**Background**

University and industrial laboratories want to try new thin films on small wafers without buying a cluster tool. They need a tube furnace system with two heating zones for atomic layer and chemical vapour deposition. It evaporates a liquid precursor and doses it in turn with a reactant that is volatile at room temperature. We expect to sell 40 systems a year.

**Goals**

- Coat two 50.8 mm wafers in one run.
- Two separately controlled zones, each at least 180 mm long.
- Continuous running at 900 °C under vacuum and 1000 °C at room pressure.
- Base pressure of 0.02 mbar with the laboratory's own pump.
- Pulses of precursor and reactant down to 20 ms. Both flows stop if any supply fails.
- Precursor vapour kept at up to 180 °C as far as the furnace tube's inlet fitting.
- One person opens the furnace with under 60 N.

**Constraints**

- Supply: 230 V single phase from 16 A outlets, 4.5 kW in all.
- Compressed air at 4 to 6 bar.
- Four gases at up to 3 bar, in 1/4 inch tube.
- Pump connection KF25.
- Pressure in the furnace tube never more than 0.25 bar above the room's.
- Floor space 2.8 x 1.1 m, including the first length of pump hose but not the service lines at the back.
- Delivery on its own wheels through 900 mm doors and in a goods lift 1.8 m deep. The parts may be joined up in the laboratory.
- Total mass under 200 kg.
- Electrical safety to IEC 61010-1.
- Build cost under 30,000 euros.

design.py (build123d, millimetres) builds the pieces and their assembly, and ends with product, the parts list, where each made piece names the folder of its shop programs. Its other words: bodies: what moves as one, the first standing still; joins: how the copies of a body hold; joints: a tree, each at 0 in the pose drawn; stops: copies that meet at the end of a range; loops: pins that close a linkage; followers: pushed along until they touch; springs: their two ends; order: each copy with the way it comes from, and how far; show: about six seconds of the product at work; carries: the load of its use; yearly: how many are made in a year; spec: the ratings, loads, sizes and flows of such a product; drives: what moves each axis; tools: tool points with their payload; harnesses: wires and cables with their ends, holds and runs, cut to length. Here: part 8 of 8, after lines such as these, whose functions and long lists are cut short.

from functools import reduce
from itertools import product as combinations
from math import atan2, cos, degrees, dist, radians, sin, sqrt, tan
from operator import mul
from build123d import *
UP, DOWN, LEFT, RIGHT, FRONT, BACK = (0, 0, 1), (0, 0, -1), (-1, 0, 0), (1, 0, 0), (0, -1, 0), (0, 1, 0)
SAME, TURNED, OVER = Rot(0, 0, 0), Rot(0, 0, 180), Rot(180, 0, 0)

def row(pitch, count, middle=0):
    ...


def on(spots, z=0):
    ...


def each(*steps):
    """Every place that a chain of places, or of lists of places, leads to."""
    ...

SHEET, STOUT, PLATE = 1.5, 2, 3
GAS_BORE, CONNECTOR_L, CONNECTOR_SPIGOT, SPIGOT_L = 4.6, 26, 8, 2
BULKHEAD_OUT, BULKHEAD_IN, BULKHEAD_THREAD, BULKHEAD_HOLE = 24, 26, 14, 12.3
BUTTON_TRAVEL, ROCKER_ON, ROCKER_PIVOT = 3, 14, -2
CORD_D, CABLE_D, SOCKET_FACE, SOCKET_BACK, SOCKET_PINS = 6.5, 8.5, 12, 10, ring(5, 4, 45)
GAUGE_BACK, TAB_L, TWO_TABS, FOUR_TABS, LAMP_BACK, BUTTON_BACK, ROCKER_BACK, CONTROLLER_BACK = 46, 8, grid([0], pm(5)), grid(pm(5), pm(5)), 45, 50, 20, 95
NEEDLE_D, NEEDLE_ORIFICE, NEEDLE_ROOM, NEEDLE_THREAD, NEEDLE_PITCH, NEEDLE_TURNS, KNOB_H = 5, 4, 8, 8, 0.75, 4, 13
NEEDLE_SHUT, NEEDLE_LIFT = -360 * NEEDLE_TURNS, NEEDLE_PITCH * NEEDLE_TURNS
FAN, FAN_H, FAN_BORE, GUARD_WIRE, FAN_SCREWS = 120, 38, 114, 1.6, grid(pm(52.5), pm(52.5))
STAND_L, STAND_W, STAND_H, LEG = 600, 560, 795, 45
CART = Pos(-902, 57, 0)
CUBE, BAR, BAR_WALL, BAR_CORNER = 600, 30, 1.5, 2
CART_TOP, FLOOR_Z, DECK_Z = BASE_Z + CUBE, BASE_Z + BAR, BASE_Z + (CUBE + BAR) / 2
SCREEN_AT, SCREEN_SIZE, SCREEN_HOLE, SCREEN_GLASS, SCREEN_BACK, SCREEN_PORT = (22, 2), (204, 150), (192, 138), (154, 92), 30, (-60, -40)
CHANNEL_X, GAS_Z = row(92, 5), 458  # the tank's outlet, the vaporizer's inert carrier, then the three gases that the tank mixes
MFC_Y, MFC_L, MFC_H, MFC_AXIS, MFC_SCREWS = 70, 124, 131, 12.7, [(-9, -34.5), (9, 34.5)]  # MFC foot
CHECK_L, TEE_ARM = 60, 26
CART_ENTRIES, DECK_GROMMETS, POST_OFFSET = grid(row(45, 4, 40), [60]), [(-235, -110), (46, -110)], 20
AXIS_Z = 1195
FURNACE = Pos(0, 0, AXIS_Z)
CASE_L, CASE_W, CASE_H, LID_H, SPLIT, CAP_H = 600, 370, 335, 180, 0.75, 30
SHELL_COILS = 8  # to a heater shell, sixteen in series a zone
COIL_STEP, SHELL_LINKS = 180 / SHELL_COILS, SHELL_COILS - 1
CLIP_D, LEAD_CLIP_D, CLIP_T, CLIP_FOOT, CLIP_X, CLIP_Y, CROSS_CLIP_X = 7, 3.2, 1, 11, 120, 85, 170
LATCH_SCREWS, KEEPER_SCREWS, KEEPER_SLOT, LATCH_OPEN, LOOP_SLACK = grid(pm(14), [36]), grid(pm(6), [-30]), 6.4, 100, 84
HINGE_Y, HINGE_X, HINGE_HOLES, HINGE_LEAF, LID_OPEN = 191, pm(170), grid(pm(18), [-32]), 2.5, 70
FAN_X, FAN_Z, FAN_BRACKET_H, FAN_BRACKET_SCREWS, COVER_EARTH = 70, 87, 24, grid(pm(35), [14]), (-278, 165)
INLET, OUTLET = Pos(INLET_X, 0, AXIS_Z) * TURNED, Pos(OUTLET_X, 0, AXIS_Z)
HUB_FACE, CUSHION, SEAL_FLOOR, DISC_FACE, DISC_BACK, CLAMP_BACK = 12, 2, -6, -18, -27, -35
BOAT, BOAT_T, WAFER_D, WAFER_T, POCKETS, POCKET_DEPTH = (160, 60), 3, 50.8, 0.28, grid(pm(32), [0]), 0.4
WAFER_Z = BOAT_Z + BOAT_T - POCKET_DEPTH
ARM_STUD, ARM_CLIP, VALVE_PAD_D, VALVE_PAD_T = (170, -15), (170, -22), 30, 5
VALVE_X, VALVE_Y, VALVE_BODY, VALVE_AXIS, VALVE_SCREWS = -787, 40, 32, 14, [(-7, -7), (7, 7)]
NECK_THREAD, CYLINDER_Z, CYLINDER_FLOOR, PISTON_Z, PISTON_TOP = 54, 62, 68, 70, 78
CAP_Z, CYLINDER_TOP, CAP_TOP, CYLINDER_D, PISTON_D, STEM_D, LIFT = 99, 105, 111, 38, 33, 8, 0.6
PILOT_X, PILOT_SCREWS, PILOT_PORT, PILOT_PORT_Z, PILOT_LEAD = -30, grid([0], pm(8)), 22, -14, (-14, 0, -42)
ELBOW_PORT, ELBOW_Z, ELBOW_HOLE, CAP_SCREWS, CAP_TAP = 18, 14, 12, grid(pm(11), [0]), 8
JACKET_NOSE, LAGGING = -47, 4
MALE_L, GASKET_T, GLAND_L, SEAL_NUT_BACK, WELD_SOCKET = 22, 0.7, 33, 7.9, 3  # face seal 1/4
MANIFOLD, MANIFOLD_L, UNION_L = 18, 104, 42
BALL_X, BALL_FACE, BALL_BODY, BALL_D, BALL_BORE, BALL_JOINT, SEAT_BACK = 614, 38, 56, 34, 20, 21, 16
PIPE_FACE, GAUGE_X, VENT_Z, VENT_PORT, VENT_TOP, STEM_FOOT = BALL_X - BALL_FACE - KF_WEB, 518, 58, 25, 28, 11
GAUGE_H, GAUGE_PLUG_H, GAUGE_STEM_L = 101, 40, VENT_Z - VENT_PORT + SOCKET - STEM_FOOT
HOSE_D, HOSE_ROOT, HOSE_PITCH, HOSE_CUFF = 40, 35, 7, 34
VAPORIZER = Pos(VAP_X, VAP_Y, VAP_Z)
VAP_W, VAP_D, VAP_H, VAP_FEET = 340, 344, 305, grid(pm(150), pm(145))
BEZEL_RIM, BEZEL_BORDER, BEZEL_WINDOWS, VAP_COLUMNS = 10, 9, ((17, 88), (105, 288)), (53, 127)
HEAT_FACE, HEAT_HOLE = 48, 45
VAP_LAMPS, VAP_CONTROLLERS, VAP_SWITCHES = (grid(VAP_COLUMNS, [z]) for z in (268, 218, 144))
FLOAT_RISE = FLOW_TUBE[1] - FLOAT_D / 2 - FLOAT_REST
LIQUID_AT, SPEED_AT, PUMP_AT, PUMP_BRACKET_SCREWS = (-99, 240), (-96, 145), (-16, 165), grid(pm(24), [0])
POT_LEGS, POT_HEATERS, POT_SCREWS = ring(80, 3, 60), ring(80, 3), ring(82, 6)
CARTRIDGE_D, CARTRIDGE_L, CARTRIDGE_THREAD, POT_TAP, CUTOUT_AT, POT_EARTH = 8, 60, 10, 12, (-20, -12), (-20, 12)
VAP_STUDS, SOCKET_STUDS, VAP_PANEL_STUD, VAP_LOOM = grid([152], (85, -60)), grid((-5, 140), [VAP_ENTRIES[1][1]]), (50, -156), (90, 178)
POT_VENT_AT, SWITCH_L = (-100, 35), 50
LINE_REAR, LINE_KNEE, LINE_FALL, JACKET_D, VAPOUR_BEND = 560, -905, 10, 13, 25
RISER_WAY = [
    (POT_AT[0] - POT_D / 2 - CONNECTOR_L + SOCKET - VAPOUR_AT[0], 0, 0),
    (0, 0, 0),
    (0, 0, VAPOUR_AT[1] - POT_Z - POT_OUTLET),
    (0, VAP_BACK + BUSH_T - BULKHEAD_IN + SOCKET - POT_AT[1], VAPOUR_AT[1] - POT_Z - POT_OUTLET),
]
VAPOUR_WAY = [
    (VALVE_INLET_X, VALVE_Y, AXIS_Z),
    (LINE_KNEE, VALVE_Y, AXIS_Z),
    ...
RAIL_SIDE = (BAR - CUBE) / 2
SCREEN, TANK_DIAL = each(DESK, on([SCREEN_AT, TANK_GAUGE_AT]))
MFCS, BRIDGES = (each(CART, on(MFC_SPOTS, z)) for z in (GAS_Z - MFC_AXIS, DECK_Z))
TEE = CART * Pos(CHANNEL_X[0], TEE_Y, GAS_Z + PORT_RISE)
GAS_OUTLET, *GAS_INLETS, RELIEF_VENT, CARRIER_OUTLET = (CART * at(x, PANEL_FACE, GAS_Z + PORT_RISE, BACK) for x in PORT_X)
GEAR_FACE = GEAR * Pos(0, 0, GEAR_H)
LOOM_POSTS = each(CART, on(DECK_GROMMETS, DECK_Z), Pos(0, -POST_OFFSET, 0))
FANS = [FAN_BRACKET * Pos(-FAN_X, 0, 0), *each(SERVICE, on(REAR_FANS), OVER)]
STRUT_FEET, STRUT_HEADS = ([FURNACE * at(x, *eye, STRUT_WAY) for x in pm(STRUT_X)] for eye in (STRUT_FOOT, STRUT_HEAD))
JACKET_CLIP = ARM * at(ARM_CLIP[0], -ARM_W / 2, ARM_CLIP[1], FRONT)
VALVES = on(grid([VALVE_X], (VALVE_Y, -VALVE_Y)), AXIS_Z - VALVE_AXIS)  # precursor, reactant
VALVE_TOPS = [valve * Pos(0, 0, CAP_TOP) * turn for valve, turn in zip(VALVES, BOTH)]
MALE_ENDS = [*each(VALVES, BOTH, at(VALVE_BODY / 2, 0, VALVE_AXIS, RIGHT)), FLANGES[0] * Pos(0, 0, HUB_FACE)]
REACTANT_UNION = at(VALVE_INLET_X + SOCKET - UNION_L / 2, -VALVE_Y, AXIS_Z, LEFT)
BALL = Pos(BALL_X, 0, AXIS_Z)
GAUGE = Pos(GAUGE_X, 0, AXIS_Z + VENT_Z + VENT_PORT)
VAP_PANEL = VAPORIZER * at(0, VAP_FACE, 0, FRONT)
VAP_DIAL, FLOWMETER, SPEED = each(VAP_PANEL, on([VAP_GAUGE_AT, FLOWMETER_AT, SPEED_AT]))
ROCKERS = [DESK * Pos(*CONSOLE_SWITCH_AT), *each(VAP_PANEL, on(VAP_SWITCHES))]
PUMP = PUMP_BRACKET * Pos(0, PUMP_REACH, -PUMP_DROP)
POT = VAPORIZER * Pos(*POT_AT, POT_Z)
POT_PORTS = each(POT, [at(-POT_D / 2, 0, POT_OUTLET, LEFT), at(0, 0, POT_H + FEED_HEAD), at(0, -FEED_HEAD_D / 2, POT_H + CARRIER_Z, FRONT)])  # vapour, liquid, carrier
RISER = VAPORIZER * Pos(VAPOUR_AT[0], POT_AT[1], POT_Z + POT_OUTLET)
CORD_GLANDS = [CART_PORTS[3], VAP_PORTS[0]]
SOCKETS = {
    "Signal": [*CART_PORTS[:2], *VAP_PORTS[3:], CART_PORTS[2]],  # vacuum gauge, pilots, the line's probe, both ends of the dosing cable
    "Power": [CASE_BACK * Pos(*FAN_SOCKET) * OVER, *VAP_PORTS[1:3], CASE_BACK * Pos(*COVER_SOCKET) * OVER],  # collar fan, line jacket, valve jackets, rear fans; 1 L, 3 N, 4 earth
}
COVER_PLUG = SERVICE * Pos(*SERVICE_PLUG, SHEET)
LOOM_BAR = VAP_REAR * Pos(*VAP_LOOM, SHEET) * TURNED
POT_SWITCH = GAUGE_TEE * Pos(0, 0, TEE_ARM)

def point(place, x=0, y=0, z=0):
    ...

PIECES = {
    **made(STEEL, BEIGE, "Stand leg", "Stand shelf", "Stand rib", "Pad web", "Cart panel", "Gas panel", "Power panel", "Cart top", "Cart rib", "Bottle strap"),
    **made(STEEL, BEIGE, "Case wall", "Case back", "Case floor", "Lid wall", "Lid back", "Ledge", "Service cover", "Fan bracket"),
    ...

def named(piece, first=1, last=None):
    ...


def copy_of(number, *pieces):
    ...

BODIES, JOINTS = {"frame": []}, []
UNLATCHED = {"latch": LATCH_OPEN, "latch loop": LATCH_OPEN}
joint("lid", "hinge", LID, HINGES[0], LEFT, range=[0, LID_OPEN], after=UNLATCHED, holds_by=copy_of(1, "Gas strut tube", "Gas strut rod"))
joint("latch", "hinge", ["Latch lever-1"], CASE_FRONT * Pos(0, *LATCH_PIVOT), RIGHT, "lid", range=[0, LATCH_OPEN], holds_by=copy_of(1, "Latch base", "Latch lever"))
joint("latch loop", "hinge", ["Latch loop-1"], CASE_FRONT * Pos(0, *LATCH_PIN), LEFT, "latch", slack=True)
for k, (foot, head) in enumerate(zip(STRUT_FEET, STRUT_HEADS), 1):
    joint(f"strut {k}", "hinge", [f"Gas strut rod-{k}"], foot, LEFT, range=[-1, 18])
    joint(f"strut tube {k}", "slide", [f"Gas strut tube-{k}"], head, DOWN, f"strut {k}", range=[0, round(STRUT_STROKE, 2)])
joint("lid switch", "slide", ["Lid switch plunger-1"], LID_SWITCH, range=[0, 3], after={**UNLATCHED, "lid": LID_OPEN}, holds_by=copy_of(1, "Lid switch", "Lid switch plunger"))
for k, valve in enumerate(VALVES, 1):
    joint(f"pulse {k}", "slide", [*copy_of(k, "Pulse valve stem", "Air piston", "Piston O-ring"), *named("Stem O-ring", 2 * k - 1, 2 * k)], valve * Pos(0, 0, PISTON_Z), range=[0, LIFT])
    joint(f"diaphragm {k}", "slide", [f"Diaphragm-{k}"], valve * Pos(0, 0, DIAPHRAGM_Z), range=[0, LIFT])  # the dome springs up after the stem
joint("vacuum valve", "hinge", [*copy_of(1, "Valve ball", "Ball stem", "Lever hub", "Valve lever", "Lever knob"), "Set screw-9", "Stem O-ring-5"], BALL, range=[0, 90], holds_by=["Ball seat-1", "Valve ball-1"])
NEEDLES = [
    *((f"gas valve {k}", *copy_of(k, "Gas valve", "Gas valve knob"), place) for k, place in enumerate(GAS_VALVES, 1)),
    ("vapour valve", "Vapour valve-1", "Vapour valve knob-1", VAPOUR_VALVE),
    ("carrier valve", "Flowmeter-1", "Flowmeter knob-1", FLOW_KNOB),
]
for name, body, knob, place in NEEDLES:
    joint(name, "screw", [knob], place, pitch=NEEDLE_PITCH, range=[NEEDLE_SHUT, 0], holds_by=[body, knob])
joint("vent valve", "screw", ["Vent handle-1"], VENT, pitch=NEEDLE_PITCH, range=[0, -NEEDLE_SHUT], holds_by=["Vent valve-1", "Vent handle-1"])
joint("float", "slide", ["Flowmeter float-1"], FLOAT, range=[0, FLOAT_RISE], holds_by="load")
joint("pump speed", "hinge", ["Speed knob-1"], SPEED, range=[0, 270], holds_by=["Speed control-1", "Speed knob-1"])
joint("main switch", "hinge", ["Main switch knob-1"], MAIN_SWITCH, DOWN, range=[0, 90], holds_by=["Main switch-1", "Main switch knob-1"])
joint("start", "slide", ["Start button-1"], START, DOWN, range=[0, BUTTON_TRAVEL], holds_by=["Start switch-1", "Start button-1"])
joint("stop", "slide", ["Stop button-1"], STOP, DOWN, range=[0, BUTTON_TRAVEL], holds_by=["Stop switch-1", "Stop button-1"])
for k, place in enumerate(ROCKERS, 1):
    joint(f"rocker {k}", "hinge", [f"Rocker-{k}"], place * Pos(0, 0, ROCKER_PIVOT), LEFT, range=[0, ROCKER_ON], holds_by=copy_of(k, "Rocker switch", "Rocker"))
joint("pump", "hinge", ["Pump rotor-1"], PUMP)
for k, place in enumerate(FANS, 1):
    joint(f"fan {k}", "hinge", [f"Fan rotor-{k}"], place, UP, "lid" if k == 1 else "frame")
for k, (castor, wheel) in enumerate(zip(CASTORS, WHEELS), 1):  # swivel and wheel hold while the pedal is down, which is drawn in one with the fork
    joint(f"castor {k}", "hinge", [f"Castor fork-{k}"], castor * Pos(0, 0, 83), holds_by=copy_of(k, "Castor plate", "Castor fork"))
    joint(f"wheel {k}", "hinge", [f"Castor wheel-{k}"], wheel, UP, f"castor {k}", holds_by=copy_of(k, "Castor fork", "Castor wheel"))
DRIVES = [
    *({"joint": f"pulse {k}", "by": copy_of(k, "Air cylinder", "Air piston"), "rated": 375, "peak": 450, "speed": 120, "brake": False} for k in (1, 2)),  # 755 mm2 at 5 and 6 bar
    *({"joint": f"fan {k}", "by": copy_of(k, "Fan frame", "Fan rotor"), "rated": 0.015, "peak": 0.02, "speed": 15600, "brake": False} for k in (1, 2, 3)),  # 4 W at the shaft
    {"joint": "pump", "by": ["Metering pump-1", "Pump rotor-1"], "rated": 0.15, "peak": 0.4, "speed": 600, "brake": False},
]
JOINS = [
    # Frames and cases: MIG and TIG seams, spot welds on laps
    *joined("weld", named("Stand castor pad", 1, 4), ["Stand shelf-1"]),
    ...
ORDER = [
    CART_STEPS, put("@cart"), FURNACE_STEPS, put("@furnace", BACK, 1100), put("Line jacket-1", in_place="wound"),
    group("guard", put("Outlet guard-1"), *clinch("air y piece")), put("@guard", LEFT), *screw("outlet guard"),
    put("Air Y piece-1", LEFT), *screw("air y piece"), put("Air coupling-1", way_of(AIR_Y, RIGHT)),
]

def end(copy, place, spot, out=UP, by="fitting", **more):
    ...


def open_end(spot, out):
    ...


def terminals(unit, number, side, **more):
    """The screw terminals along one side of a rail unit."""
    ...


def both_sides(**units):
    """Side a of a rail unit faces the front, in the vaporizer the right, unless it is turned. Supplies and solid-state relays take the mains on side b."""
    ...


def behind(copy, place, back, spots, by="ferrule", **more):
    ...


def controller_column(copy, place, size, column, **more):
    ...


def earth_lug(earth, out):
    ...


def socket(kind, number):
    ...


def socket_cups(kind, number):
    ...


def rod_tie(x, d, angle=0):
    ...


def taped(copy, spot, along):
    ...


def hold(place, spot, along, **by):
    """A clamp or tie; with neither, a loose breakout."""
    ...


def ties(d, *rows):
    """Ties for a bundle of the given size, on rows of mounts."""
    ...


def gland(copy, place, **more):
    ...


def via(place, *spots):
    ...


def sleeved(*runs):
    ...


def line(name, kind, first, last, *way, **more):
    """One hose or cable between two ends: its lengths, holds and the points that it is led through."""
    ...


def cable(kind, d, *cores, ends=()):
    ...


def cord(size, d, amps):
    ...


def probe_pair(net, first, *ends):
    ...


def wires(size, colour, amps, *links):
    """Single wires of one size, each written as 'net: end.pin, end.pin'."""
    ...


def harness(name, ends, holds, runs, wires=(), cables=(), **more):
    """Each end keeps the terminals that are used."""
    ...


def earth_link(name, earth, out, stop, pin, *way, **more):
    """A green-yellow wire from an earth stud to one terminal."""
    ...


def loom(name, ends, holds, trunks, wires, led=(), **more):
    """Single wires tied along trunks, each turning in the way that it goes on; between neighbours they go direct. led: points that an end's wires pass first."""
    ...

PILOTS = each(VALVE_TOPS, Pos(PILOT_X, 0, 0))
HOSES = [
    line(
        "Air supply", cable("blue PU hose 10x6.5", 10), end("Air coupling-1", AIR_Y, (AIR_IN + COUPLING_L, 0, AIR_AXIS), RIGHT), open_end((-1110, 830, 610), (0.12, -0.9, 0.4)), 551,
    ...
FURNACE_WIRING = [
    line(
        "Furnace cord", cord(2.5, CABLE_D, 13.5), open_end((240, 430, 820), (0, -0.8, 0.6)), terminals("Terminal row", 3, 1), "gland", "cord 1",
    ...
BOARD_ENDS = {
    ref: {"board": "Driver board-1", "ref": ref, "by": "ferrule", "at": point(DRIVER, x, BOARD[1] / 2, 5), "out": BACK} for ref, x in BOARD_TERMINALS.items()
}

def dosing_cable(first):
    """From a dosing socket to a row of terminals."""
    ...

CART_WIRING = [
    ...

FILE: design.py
    *loom(
        "Cart signal loom",
        {
            "supply": terminals("Power supply", 1, -1), "row": terminals("Distribution row", 1, -1), "J1": BOARD_ENDS["J1"], "J2": BOARD_ENDS["J2"],
            "PLC": terminals("PLC", 1, 1), "module": terminals("Analogue module", 1, 1),
        },
        ties(7, "signals"),
        [list(ties(0, "signals"))],
        [
            *wires("1 mm2", "red", 2, "+24V: supply.1, row.1", "0V: supply.2, row.6"),
            *wires("0.5 mm2", "red", 1, "+24V: row.2, PLC.1", "0V: row.7, PLC.2", "+24V: row.3, module.7", "0V: row.8, module.8"),
            *wires("0.5 mm2", "red", 0.15, "+24V: row.4, J1.1", "0V: row.9, J1.2"),
            *wires("0.5 mm2", "violet", 0.01, "Pulse 1: PLC.3, J2.1", "Pulse 2: PLC.4, J2.2", "Common: PLC.5, J2.3"),
        ],
        after="Driver board-1",
    ),
    line(
        "Gauge socket lead", cable("black 3x0.25 screened cable", 4.5, ("+24V", 1, 14, "brown", 0.1), ("Pressure", 2, 15, "white"), ("0V", 3, 16, "blue", 0.1)),
        socket_cups("Signal", 1), terminals("Analogue module", 1, 1), "gauge 1", holds=ties(4.5, "gauge"), after="@power panel",
    ),
    line(
        "Pilot socket lead", cable("grey 4x0.25 cable", 4.5, *(core for k in (1, 2) for core in (("Pilot supply", 2 * k - 1, 2 * k - 1, "red", 0.1), (f"Pilot {k}", 2 * k, 2 * k, "brown", 0.1)))),
        socket_cups("Signal", 2), BOARD_ENDS["J3"], *ties(0, "pilots"), holds=ties(4.5, "pilots"), after="@power panel",
    ),
    line(
        "Dosing socket lead", dosing_cable(7), socket_cups("Signal", 5), terminals("PLC", 1, 1), *ties(0, "dosing"), *via(GEAR_FACE, (10, 20, 30), (-55, 0, 52)),
        holds=ties(3.5, "dosing"), after="@power panel",
    ),
    line(
        "Module bus", cable("grey 2x0.22 twisted pair cable", 3.4, ("Bus A", 11, 1, "white"), ("Bus B", 12, 2, "brown")), terminals("PLC", 1, 1), terminals("Analogue module", 1, 1),
        *via(GEAR_FACE, (-24, -28, 55)), after="Driver board-1",
    ),
    harness(
        "Deck cables",
        {
            **{f"flow {k}": end(f"Flow controller-{k}", place, (0, 0, MFC_H), UP, "D-sub 9", row=BACK, keyed="labelled") for k, place in enumerate(MFCS, 1)},
            **{f"channel {k}": terminals("Analogue module", 1, -1) for k in range(1, 5)}, "PLC": terminals("PLC", 1, -1),
            "screen": end("Touch screen-1", SCREEN, (*SCREEN_PORT, -SCREEN_BACK), DOWN, "pluggable 5.08 4", row=RIGHT),
        },
        {**{tie: hold(LOOM_POSTS[1], (0, 7, z), UP, tie="Loom post-2") for tie, z in (("low", 35), ("high", 100))}, "fork": hold(GEAR_FACE, (35, -225, 130), UP)},
        [
            *([f"flow {k}", *via(CART, ((x + DECK_GROMMETS[1][0]) / 2, -25, 660)), "high"] for k, x in enumerate(CHANNEL_X[1:], 1)),
            {"via": ["high", "low", *via(LOOM_POSTS[1], (0, 16, -10)), "fork"], "cover": "ties"}, ["fork", "PLC"], *(["fork", f"channel {k}"] for k in range(1, 5)),
            ["screen", *via(CART, (0, -200, 495), (10, -135, 495)), "low"],
        ],
        cables=[
            *(
                cable(
                    "grey 4x0.25 screened cable", 5, ("+24V", 7, 4 * k - 3, "brown", 0.2), ("0V", 4, 4 * k - 2, "white", 0.2), (f"Set {k}", 3, 4 * k - 1, "green"), (f"Flow {k}", 2, 4 * k, "yellow"),
                    ends=(f"flow {k}", f"channel {k}"),
                )
                for k in range(1, 5)
            ),
            cable("grey 4x0.25 screened cable", 5, ("+24V", 1, 11, "brown", 0.4), ("0V", 2, 12, "white", 0.4), ("Screen A", 3, 13, "green"), ("Screen B", 4, 14, "yellow"), ends=("screen", "PLC")),
        ],
        after="@power panel",
    ),
]

# Vaporizer: 6 A breaker; one rocker, controller, lamp and relay each for the pot (450 W, behind its cut-out) and for the whole vapour path (300 W).
#   The jackets of valve and manifold have more watts for their size than the line's, so the path grows warmer downstream. Their row: 2 to 4 L; 5 to 7 N; 8 to 10 switched.
#   The pressure switch and both controllers' ready contacts lie in series on the cart's 24 V. This loop enables the pump, which turns while the PLC holds its run input.
VAP_UNITS = both_sides(mains=("Terminal row", 2), pot=("Distribution row", 2), jackets=("Distribution row", 3), breaker=("Circuit breaker", 2), relay3=("Solid-state relay", 3), relay4=("Solid-state relay", 4), supply=("Power supply", 2))
HEAT_CONTROLLERS = each(VAP_PANEL, on(VAP_CONTROLLERS))
BAR_TIES = {f"bar {k}": hold(LOOM_BAR, (0, d / 2, z), UP, tie="Loom bar-1") for k, (z, d) in enumerate(zip(row(50, 5, 165), (14, 15, 17, 14, 11)), 1)}
LINE_PROBE = cable("white 3x0.22 screened PTFE cable", 3.4, ("Probe A", 1, 1, "white", 0.001), ("Probe B", 3, 2, "red", 0.001), ("Probe sense", 4, 3, "red", 0.001))
VAPORIZER_WIRING = [
    line(
        "Vaporizer cord", cord(1, CORD_D, 3.4), open_end((-1075, 640, 560), (0, -0.4, 0.9)), VAP_UNITS["mains b"], 480, (-1060, 575, 665), (-1045, 470, 770), (-1035, 355, 840),
        "gland", *via(VAPORIZER, (-105, 138, 125)), "entry 1", holds={"gland": gland("Cord gland-2", CORD_GLANDS[1]), **ties(CORD_D, "entry")}, after="Terminal row-2",
    ),
    *loom(
        "Vaporizer loom",
        {
            **{name: stop for name, stop in VAP_UNITS.items() if name != "supply a"}, "stud": earth_lug("vaporizer", BACK), "panel": earth_lug("panel", RIGHT), "line": socket_cups("Power", 2), "valves": socket_cups("Power", 3),
            **{f"rocker {k}": behind(f"Rocker switch-{k + 1}", ROCKERS[k], ROCKER_BACK, FOUR_TABS, "spade 6.3") for k in (1, 2)},
            **{f"lamp {k}": behind(f"Lamp-{k + 1}", VAP_PANEL * Pos(*spot), LAMP_BACK, TWO_TABS, "spade 4.8") for k, spot in enumerate(VAP_LAMPS, 1)},
            **{f"controller {k}": controller_column(f"Heat controller-{k}", place, HEAT_FACE, 1) for k, place in enumerate(HEAT_CONTROLLERS, 1)},
        },
        BAR_TIES,
        [list(BAR_TIES)],
        [
            *wires("1 mm2", "brown", 3.4, "Mains L: mains a.7, breaker a.1", "Mains N: mains a.8, breaker a.2", "L: breaker b.1, mains b.1", "N: breaker b.2, mains b.3"),
            *wires("1 mm2", "green-yellow", 0, "PE: mains a.6, stud.1", "PE: mains a.5, panel.1"),
            *wires(
                "0.75 mm2", "brown", 2, "L: mains a.1, rocker 1.1", "N: mains a.3, rocker 1.3", "Pot L: rocker 1.2, pot a.1", "Pot N: rocker 1.4, pot a.8",
                "Pot L: pot b.1, relay3 b.2", "Pot switched: relay3 b.1, pot a.3",
            ),
            *wires(
                "0.75 mm2", "brown", 1.3, "L: mains a.2, rocker 2.1", "N: mains a.4, rocker 2.3", "Jacket L: rocker 2.2, jackets a.3", "Jacket N: rocker 2.4, jackets a.5",
                "Jacket L: jackets a.2, relay4 b.2", "Jackets: relay4 b.1, jackets a.9",
                "Jackets: jackets b.9, line.1", "Jacket N: jackets b.5, line.3", "Jackets: jackets b.8, valves.1", "Jacket N: jackets b.6, valves.3",
            ),
            *wires(
                "0.75 mm2", "red", 0.05, "Pot L: pot b.2, supply b.1", "N: mains b.4, supply b.2",
                "Pot L: pot a.2, controller 1.1", "Pot N: pot a.9, controller 1.2", "Pot heat: pot a.4, lamp 1.1", "Pot N: pot a.10, lamp 1.2",
                "Jacket L: jackets a.4, controller 2.1", "Jacket N: jackets a.6, controller 2.2", "Jackets: jackets a.10, lamp 2.1", "Jacket N: jackets a.7, lamp 2.2",
            ),
            *wires(
                "0.5 mm2 600 V", "violet", 0.02, "Drive 3 +: controller 1.3, relay3 a.1", "Drive 3 -: controller 1.4, relay3 a.2", "Drive 4 +: controller 2.3, relay4 a.1", "Drive 4 -: controller 2.4, relay4 a.2",
            ),
        ],
        {
            **{f"lamp {k}": via(VAPORIZER, (x, -50, z - 15), (x, -38, VAP_LOOM[1] + 15), (x, -25, VAP_LOOM[1] - 15)) for k, (x, z) in enumerate(VAP_LAMPS, 1)},
            "controller 1": via(VAPORIZER, (VAP_COLUMNS[0], -40, VAP_LOOM[1] + 15), (VAP_COLUMNS[0], -25, VAP_LOOM[1] - 15)),
            "relay3 a": via(VAPORIZER, (30, -70, 135)), "relay4 a": via(VAPORIZER, (45, -35, 138), (125, -25, 150)), "panel": via(VAPORIZER, (88, -154, 50), (90, -148, 135)),
        },
        after="@vaporizer panel",
    ),
    earth_link("Pump supply earth", "pump supply", FRONT, VAP_UNITS["supply b"], 3, *via(VAPORIZER, (159, -98, 45)), after="Terminal row-2"),
    *(
        earth_link(f"Socket earth {k - 1}", earth, (way, 0, 0), socket_cups("Power", k), 4, point(SOCKETS["Power"][k - 1], -14 * way, 0, -26), after="Terminal row-2")
        for k, earth, way in ((2, "line", 1), (3, "valves", -1))
    ),
    line(
        "Probe socket lead", LINE_PROBE, socket_cups("Signal", 3), controller_column("Heat controller-2", HEAT_CONTROLLERS[1], HEAT_FACE, -1, by="screw"), "rear", "front",
        holds={tie: hold(LOOM_BAR, (-8, -PLATE - 2, z), UP, tie="Loom bar-1") for tie, z in (("rear", 90), ("front", 140))}, after="@vaporizer panel",
    ),
    harness(
        "Pot leads",
        {
            **{f"heater {k}": end(f"Cartridge heater-{k}", POT, (*spot, -5), DOWN, "lead") for k, spot in enumerate(POT_HEATERS, 1)},
            "cut-out": end("Thermal cut-out-1", POT, (*CUTOUT_AT, -13), DOWN, "lead"), "lug": end("Vaporizer pot-1", POT, POT_EARTH, RIGHT, "ring M4", row=DOWN),
            "row": VAP_UNITS["pot b"] | {"after": "Terminal row-2"}, "earth": VAP_UNITS["mains b"] | {"after": "Terminal row-2"},
        },
        {"inside": hold(POT, (50, 0, -30), RIGHT), "outside": hold(POT, (68, 0, -29), RIGHT)},
        [*([lead, "inside"] for lead in ("heater 1", "heater 2", "heater 3", "cut-out", "lug")), ["inside", "outside", "row"], ["outside", "earth"]],
        [
            *wires("0.75 mm2 PTFE", "white", 2, "Pot switched: row.3, cut-out.1", "Pot heat: cut-out.2, row.4", "PE: earth.5, lug.1"),
            *(wire for k in (1, 2, 3) for wire in wires("0.5 mm2 PTFE", "white", 0.65, f"Pot heat: row.{4 + k}, heater {k}.1", f"Pot N: heater {k}.2, row.{7 + k}")),
        ],
        after="Pot probe-1",
    ),
    line(
        "Pot probe lead", probe_pair("Pot probe", 1), end("Pot probe-1", POT, (0, 0, -14), DOWN, "lead"),
        controller_column("Heat controller-1", HEAT_CONTROLLERS[0], HEAT_FACE, -1, by="screw", after="@vaporizer panel"), *via(POT, (7, -1, -29), (25, -3, -35), (64, -5, -34)), "probe 1", *via(VAPORIZER, (22, -45, 90), (30, -40, 170)),
        holds={"probe 1": ties(3.4, "probe")["probe 1"] | {"after": "Terminal row-2"}}, after="Pot probe-1",
    ),
    line(
        "Riser jacket lead", cable("white 2x0.5 silicone cable", 4, ("Jackets", 1, 10, "brown", 0.15), ("Jacket N", 2, 7, "blue", 0.15)),
        end("Riser jacket-1", RISER, (JACKET_D / 2, 55, RISER_WAY[-1][2]), RIGHT, "lead"), VAP_UNITS["jackets b"], *ties(0, "riser"), *via(VAPORIZER, (48, 110, 140), (46, 55, 85), (44, 42, 45)),
        holds=ties(4, "riser"), after="@vaporizer panel",
    ),
    line(
        "Pump supply", cable("black 2x0.25 cable", 3.5, ("+24V", 1, 1, "red", 0.25), ("0V", 2, 2, "black", 0.25)), VAP_UNITS["supply a"],
        end("Speed control-1", SPEED, (8, 8, -24), DOWN, "screw", row=RIGHT, pitch=5), *ties(0, "pump", "speed"), *via(VAPORIZER, (SPEED_AT[0], -122, 128)),
        holds=ties(3.5, "pump", "speed"), after="@vaporizer panel",
    ),
    harness(
        "Dosing leads",
        {
            "socket": socket_cups("Signal", 4), "switch": end("Pressure switch-1", POT_SWITCH, (0, 0, SWITCH_L), UP, "lead"),
            "run": end("Speed control-1", SPEED, (-7, 8, -24), DOWN, "screw", row=RIGHT, pitch=5),
            **{f"ready {k}": controller_column(f"Heat controller-{k}", place, HEAT_FACE, -1) for k, place in enumerate(HEAT_CONTROLLERS, 1)},
        },
        {
            "fork": hold(VAPORIZER, (-116, -35, 222), FRONT), "tie": hold(POT_SWITCH, (0, 15, 32), UP, tie="Pressure switch-1"),
            "controllers": hold(VAPORIZER, (15, -56, 238), RIGHT),
        },
        [
            {"via": ["socket", *via(VAPORIZER, (-100, 70, 205)), "fork", "tie", *via(VAPORIZER, (-25, -66, 242)), "controllers"], "cover": "ties"},
            ["fork", "switch"], ["fork", *via(VAPORIZER, (-118, -80, 180), (-110, -115, 156)), "run"], ["controllers", "ready 1"], ["controllers", *via(VAPORIZER, (85, -56, 238)), "ready 2"],
        ],
        wires(
            "0.25 mm2 PTFE 600 V", "violet", 0.02, "+24V: socket.1, switch.1", "Pot pressure: switch.2, ready 1.5", "Pot ready: ready 1.6, ready 2.5", "Dose ready: ready 2.6, run.3",
            "Dose ready: run.3, socket.2", "Dose return: socket.3, run.1", "Dose: socket.4, run.2",
        ),
        after="@vaporizer panel",
    ),
    line(
        "Pump lead", cable("black 4x0.14 cable", 3.5, *((f"Motor {k}", k, k, colour, 0.2) for k, colour in enumerate(("red", "blue", "green", "black"), 1))),
        end("Metering pump-1", PUMP, (-14, 0, -60), LEFT, "lead"), end("Speed control-1", SPEED, (0, -8, -24), DOWN, "screw", row=RIGHT, pitch=5), 135, (-985, 5, 820), after="@pump",
    ),
]

# Between the modules
LINE_FOOT = Pos(VAPOUR_WAY[-1]) * Pos(JACKET_D / 2, 0, 0)
POWER_PINS = (1, 3, 4)  # M12 S-coded: L, N, earth


def earthed_lead(kind, d, live, neutral, amps, first=(1, 2, 3)):
    """From a unit's own three cores, or from the given pins, to a power plug."""
    phase, back, earth = zip(first, POWER_PINS)
    return cable(f"{kind} silicone cable", d, (live, *phase, "brown", amps), (neutral, *back, "blue", amps), ("PE", *earth, "green-yellow"))

CABLES = [
    line(
        "Line jacket lead", earthed_lead("white 3x0.5", 4.5, "Jackets", "Jacket N", 0.6),
        end("Line jacket-1", LINE_FOOT, (0, 32, 0), RIGHT, "lead"), socket("Power", 2), (-900, 395, 900),
    ),
    line("Line probe lead", LINE_PROBE, socket("Signal", 3), end("Line jacket-1", LINE_FOOT, (0, 50, 0), RIGHT, "lead"), (-830, 415, 925)),
    line(
        "Valve jacket lead", earthed_lead("white 3x0.75", CLIP_D, "Jackets", "Jacket N", 0.6), end("Valve jacket-1", VALVES[0], (-41, 14, -VALVE_PAD_T), DOWN, "lead"), socket("Power", 3),
        (-803, 60, 1146), "clip", (-712, 90, 1130), (-735, 180, 1055), (-770, 320, 1020), (-800, 400, 905),
        holds={"clip": hold(JACKET_CLIP, (0, 0, CLIP_D / 2 + CLIP_T), RIGHT, by="Wire clip-7")},
    ),
    line(
        "Feed jacket lead", earthed_lead("white 3x0.5", 4.5, "Jackets", "Jacket N", 0.35),
        end("Feed jacket-1", VALVES[0], (44, 14.5, VALVE_AXIS), BACK, "lead"), end("Valve jacket-1", VALVES[0], (-4, VALVE_BODY / 2 + LAGGING, VALVE_AXIS), BACK, "lead"), point(VALVES[0], 20, 50, VALVE_AXIS),
    ),
    earth_link("Arm earth", "arm", RIGHT, end("Valve jacket-1", VALVES[0], (-33, 4, -VALVE_PAD_T), DOWN, "lead"), 1, (-800, 22, 1158), size="0.75 mm2 PTFE", after="Valve jacket-1"),
    line(
        "Dosing cable", dosing_cable(1), socket("Signal", 4), socket("Signal", 5), (-975, 375, 860), "rail", (-890, 400, 520), (-945, 470, 380),
        holds={"rail": taped("Frame rail-7", point(CART, 10, BAR / 2 + 1.9 - RAIL_SIDE, CART_TOP - BAR / 2), DOWN)},
    ),
    harness(
        "Pilot leads",  # in glass-silk sleeve: the second pilot's lead lies on the feed jacket
        {**{f"pilot {k}": end(f"Pilot valve-{k}", pilot, PILOT_LEAD, DOWN, "lead", row=BACK, pitch=4) for k, pilot in enumerate(PILOTS, 1)}, "plug": socket("Signal", 2)},
        {
            "joint": hold(SAME, (-885, 115, 1212), (-0.5, 0.6, -0.6)), "hood": taped("Vaporizer hood-1", point(VAPORIZER, -30, 158, VAP_H + 2.2), BACK),
            "rail": taped("Frame rail-7", point(CART, -18, BAR / 2 + 2.2 - RAIL_SIDE, CART_TOP - BAR / 2), DOWN),
        },
        sleeved(
            ["pilot 1", 115, (-840, 65, 1228), "joint"], ["pilot 2", 270, (-745, 0, 1225), (-765, 80, 1232), "joint"],
            ["joint", (-925, 165, 1140), (-932, 205, 1050), "hood", (-926, 320, 980), "rail", (-920, 385, 540), (-920, 455, 380), "plug"],
        ),
        [wire for k in (1, 2) for wire in wires("AWG24 PTFE", "red", 0.1, f"Pilot supply: plug.{2 * k - 1}, pilot {k}.1") + wires("AWG24 PTFE", "black", 0.1, f"Pilot {k}: pilot {k}.2, plug.{2 * k}")],
    ),
    line(
        "Collar fan lead", earthed_lead("yellow 3x0.5", 5, "Control L", "Control N", 0.1),
        end("Fan frame-1", FANS[0], (0, FAN / 2 - 1, FAN_H / 2), BACK, "lead"), socket("Power", 1), 590,
        (-375, 105, 1250), (-375, 110, 1110), (-410, 100, 870), "rod", (-505, 125, 830), (-430, 230, 850), (-305, 300, 890),
        holds={"rod": rod_tie(-470, 5)},
    ),
    line(
        "Rear fan cord", earthed_lead("black 3x0.75", CORD_D, "Control L", "Control N", 0.2, POWER_PINS),
        end("Power plug-1", COVER_PLUG, (0, 0, SOCKET_FACE), by="M12 power 4"), socket("Power", 4), *via(COVER_PLUG, (50, 8, 105), (215, 8, 105)),
    ),
    harness(
        "Cover earth", {"fan": end("Fan frame-1", FANS[0], (20, FAN / 2, FAN_H - 2), BACK, "lead"), "lug": end("Top cover-1", FURNACE, (*COVER_EARTH, LID_H), LEFT, "ring M4", row=UP)}, {},
        [["fan", (-352, 120, 1352), "lug"]], wires("1.5 mm2", "green-yellow", 0, "PE: fan.1, lug.1"),
    ),
    line(
        "Gauge cable", cable("black 3x0.25 screened cable", 4.5, ("+24V", 3, 1, "brown", 0.1), ("0V", 4, 3, "blue", 0.1), ("Pressure", 5, 2, "white")),
        end("Gauge head-1", GAUGE, (0, 0, GAUGE_H + GAUGE_PLUG_H), UP, "D-sub 9", drawn="Gauge plug-1"), socket("Signal", 1), 1100,
        (470, -10, 1435), (405, -45, 1360), (362, -85, 1130), (415, -105, 1020), (375, -95, 972), (345, -30, 955), (330, 190, 850), "stand", 800, (-270, 205, 800), (-490, 110, 805), "rod end", 895,
        (-620, 110, 790), (-670, 200, 750), (-690, 400, 690), (-830, 470, 350),
        holds={"stand": taped("Stand top-1", (200, 240, STAND_H + 2.3), LEFT), "rod end": rod_tie(-565, 4.5, -40)},
    ),
]

product = {
    "name": "Two-zone tube furnace ALD system",
    "yearly": 40,
    "pieces": PIECES,
    "bodies": BODIES,
    "joins": JOINS,
    "joints": JOINTS,
    "stops": [
        {"joint": "lid", "at": 0, "between": ["Chamber block-2", "Chamber block-1"]},
        {"joint": "lid", "at": LID_OPEN, "between": ["Gas strut rod-1", "Gas strut tube-1"]},  # both struts reach their full length
        *({"joint": "vacuum valve", "at": angle, "between": ["Lever hub-1", "Stop pin-1"]} for angle in (0, 90)),
        *({"joint": name, "at": NEEDLE_SHUT, "between": [knob, body]} for name, body, knob, _ in NEEDLES),
        *({"joint": f"pulse {k}", "at": lift, "between": copy_of(k, *pair)} for k in (1, 2) for lift, pair in ((0, ("Pulse valve stem", "Diaphragm")), (LIFT, ("Air piston", "Cylinder cap")))),
    ],
    "followers": [{"joint": f"diaphragm {k}", "between": copy_of(k, "Diaphragm", "Pulse valve stem"), "toward": 1} for k in (1, 2)],
    "loops": [{"between": [f"strut tube {k}", "lid"], "at": point(head), "axis": RIGHT} for k, head in enumerate(STRUT_HEADS, 1)],
    "springs": [{"copy": f"Closing spring-{k}", "from": [f"pulse {k}", point(valve, z=PISTON_TOP)], "to": ["frame", point(valve, z=CAP_Z)]} for k, valve in enumerate(VALVES, 1)],
    "drives": DRIVES,
    "tools": [{"on": "Wafer boat-1", "at": point(FURNACE, z=WAFER_Z), "payload_kg": 0.1}],
    "carries": [{"on": ["Stand shelf-1"], "newtons": 250}, {"on": ["Stand shelf-2"], "newtons": 150}],  # a rotary vane pump; tools and spare tubes
    "order": ORDER,
    "harnesses": HOSES + FURNACE_WIRING + CART_WIRING + VAPORIZER_WIRING + CABLES,
    "show": [
        {"move": {**UNLATCHED, "latch loop": LOOP_SLACK, "vacuum valve": 90}, "seconds": 0.5},
        {"move": UNLATCHED, "seconds": 0.2},
        {"move": {"lid": LID_OPEN, **{name: NEEDLE_SHUT for name, *_ in NEEDLES}}, "seconds": 1.4},
        {"move": {"lid": 0}, "seconds": 1.1},
        {"move": {"latch loop": LOOP_SLACK}, "seconds": 0.2},
        {"move": {"latch": 0, "latch loop": 0, "vacuum valve": 0, "main switch": 90, **{f"rocker {k}": ROCKER_ON for k in (1, 2, 3)}}, "seconds": 0.6},
        {"move": {"start": BUTTON_TRAVEL, "pump speed": 90, "float": FLOAT_RISE / 2, **{name: 0 for name, *_ in NEEDLES}}, "seconds": 0.7},
        {"light": True, "seconds": 0.1},
        *(
            {"move": {"start": 0, "pulse 1": first * LIFT, "pulse 2": second * LIFT, "pump": 100 * beat, **{f"fan {k}": 1000 * beat for k in (1, 2, 3)}}, "seconds": 0.5, "steady": True}
            for beat, (first, second) in enumerate(((1, 0), (0, 0), (0, 1), (0, 0)), 1)
        ),
    ],
    "spec": {
        "grams": 155000,
        "size": [None, None, 1420],
        "volts": 230,
        "watts": 3980,
        "range_c": [20, 1200],  # the peak, at room pressure; 1100 without end, 1000 under vacuum
        "mbar": 0.013,
        "bar": 0.2,
        "bake_c": 150,
        "loads": [{"in": "Tank shell-1", "bar": 3}, {"in": "Air cylinder-1", "bar": 6}],
        "hot": {copy: heat for piece, count, heat in (("Heating coil", 4 * SHELL_COILS, 1250), ("Coil link", 4 * SHELL_LINKS, 1100), ("Coil lead", 8, 1100), ("Cartridge heater", 3, 250)) for copy in named(piece, 1, count)},
        "flows": [
            *(
                {"of": "nitrogen", "bar": 3, "in": point(inlet, z=BULKHEAD_OUT - 2), "out": outlet, "open": {valve: 0}, "shut": {valve: NEEDLE_SHUT}, "bore": NEEDLE_ORIFICE}
                for inlet, outlet, valve in zip(GAS_INLETS, (point(CARRIER_OUTLET, z=BULKHEAD_OUT - 2), point(TEE, z=TEE_ARM - 2)), ("gas valve 2", "gas valve 3"))
            ),
            {"of": "nitrogen", "bar": 0.2, "in": point(OUTLET, HUB_FACE), "out": point(BALL, BALL_FACE + HOSE_CUFF), "open": {"vacuum valve": 0}, "shut": {"vacuum valve": 90}, "bore": 18},
            {"of": "metal-organic vapour", "bar": 0.2, "in": point(POT_PORTS[2], z=CONNECTOR_L - 2), "out": point(INLET, HUB_FACE / 2), "open": {"pulse 1": LIFT}, "shut": {"pulse 1": 0}, "bore": 2},
            {"of": "water vapour", "bar": 0.2, "in": point(REACTANT_UNION, z=UNION_L / 2 - 2), "out": point(INLET, HUB_FACE / 2), "open": {"pulse 2": LIFT}, "shut": {"pulse 2": 0}, "bore": 2},
            {"of": "air", "bar": 6, "in": point(VALVE_TOPS[0], 0, ELBOW_PORT - 2, ELBOW_Z), "out": point(VALVES[0], PISTON_D / 3, 0, (CYLINDER_FLOOR + PISTON_Z) / 2), "bore": 1.2},
        ],
        "wafer": WAFER_D,
        "meets": ["N2", "Ar", "O2", "water vapour", "metal-organic vapour"],
        "vacuum": [*copy_of(1, "Quartz tube", "Inlet flange", "Outlet flange", "Outlet pipe", "Inlet manifold", "Ball valve body", "Ball valve end"), *named("Pulse valve body", 1, 2)],
        "wetted": [*copy_of(1, "Vaporizer pot", "Flash cone", "Pot lid", "Feed liner", "Vapour riser", "Vapour line", "Inlet manifold", "Feed tube", "Tank shell"), *named("Pulse valve body", 1, 2), *named("Pulse valve seat", 1, 2)],
        "mates": [
            ["Outlet pipe-1", "KF25 flange", [PIPE_FACE, 0, AXIS_Z], RIGHT],
            ["Ball valve body-1", "KF25 flange", point(BALL, -BALL_FACE), LEFT],
            ["Ball valve end-1", "KF25 flange", point(BALL, BALL_FACE), RIGHT],
            ["Face seal male-4", "face seal 1/4 male", point(MALE_ENDS[3], z=MALE_L), LEFT],
            ["Face seal male-5", "face seal 1/4 male", point(MALE_ENDS[4], z=MALE_L), LEFT],
            ["Quartz tube-1", "tube 80", point(OUTLET), RIGHT],
            ["Wafer boat-1", "wafer pocket 50.8", point(FURNACE, *POCKETS[0], WAFER_Z), UP],
        ],
    },
}
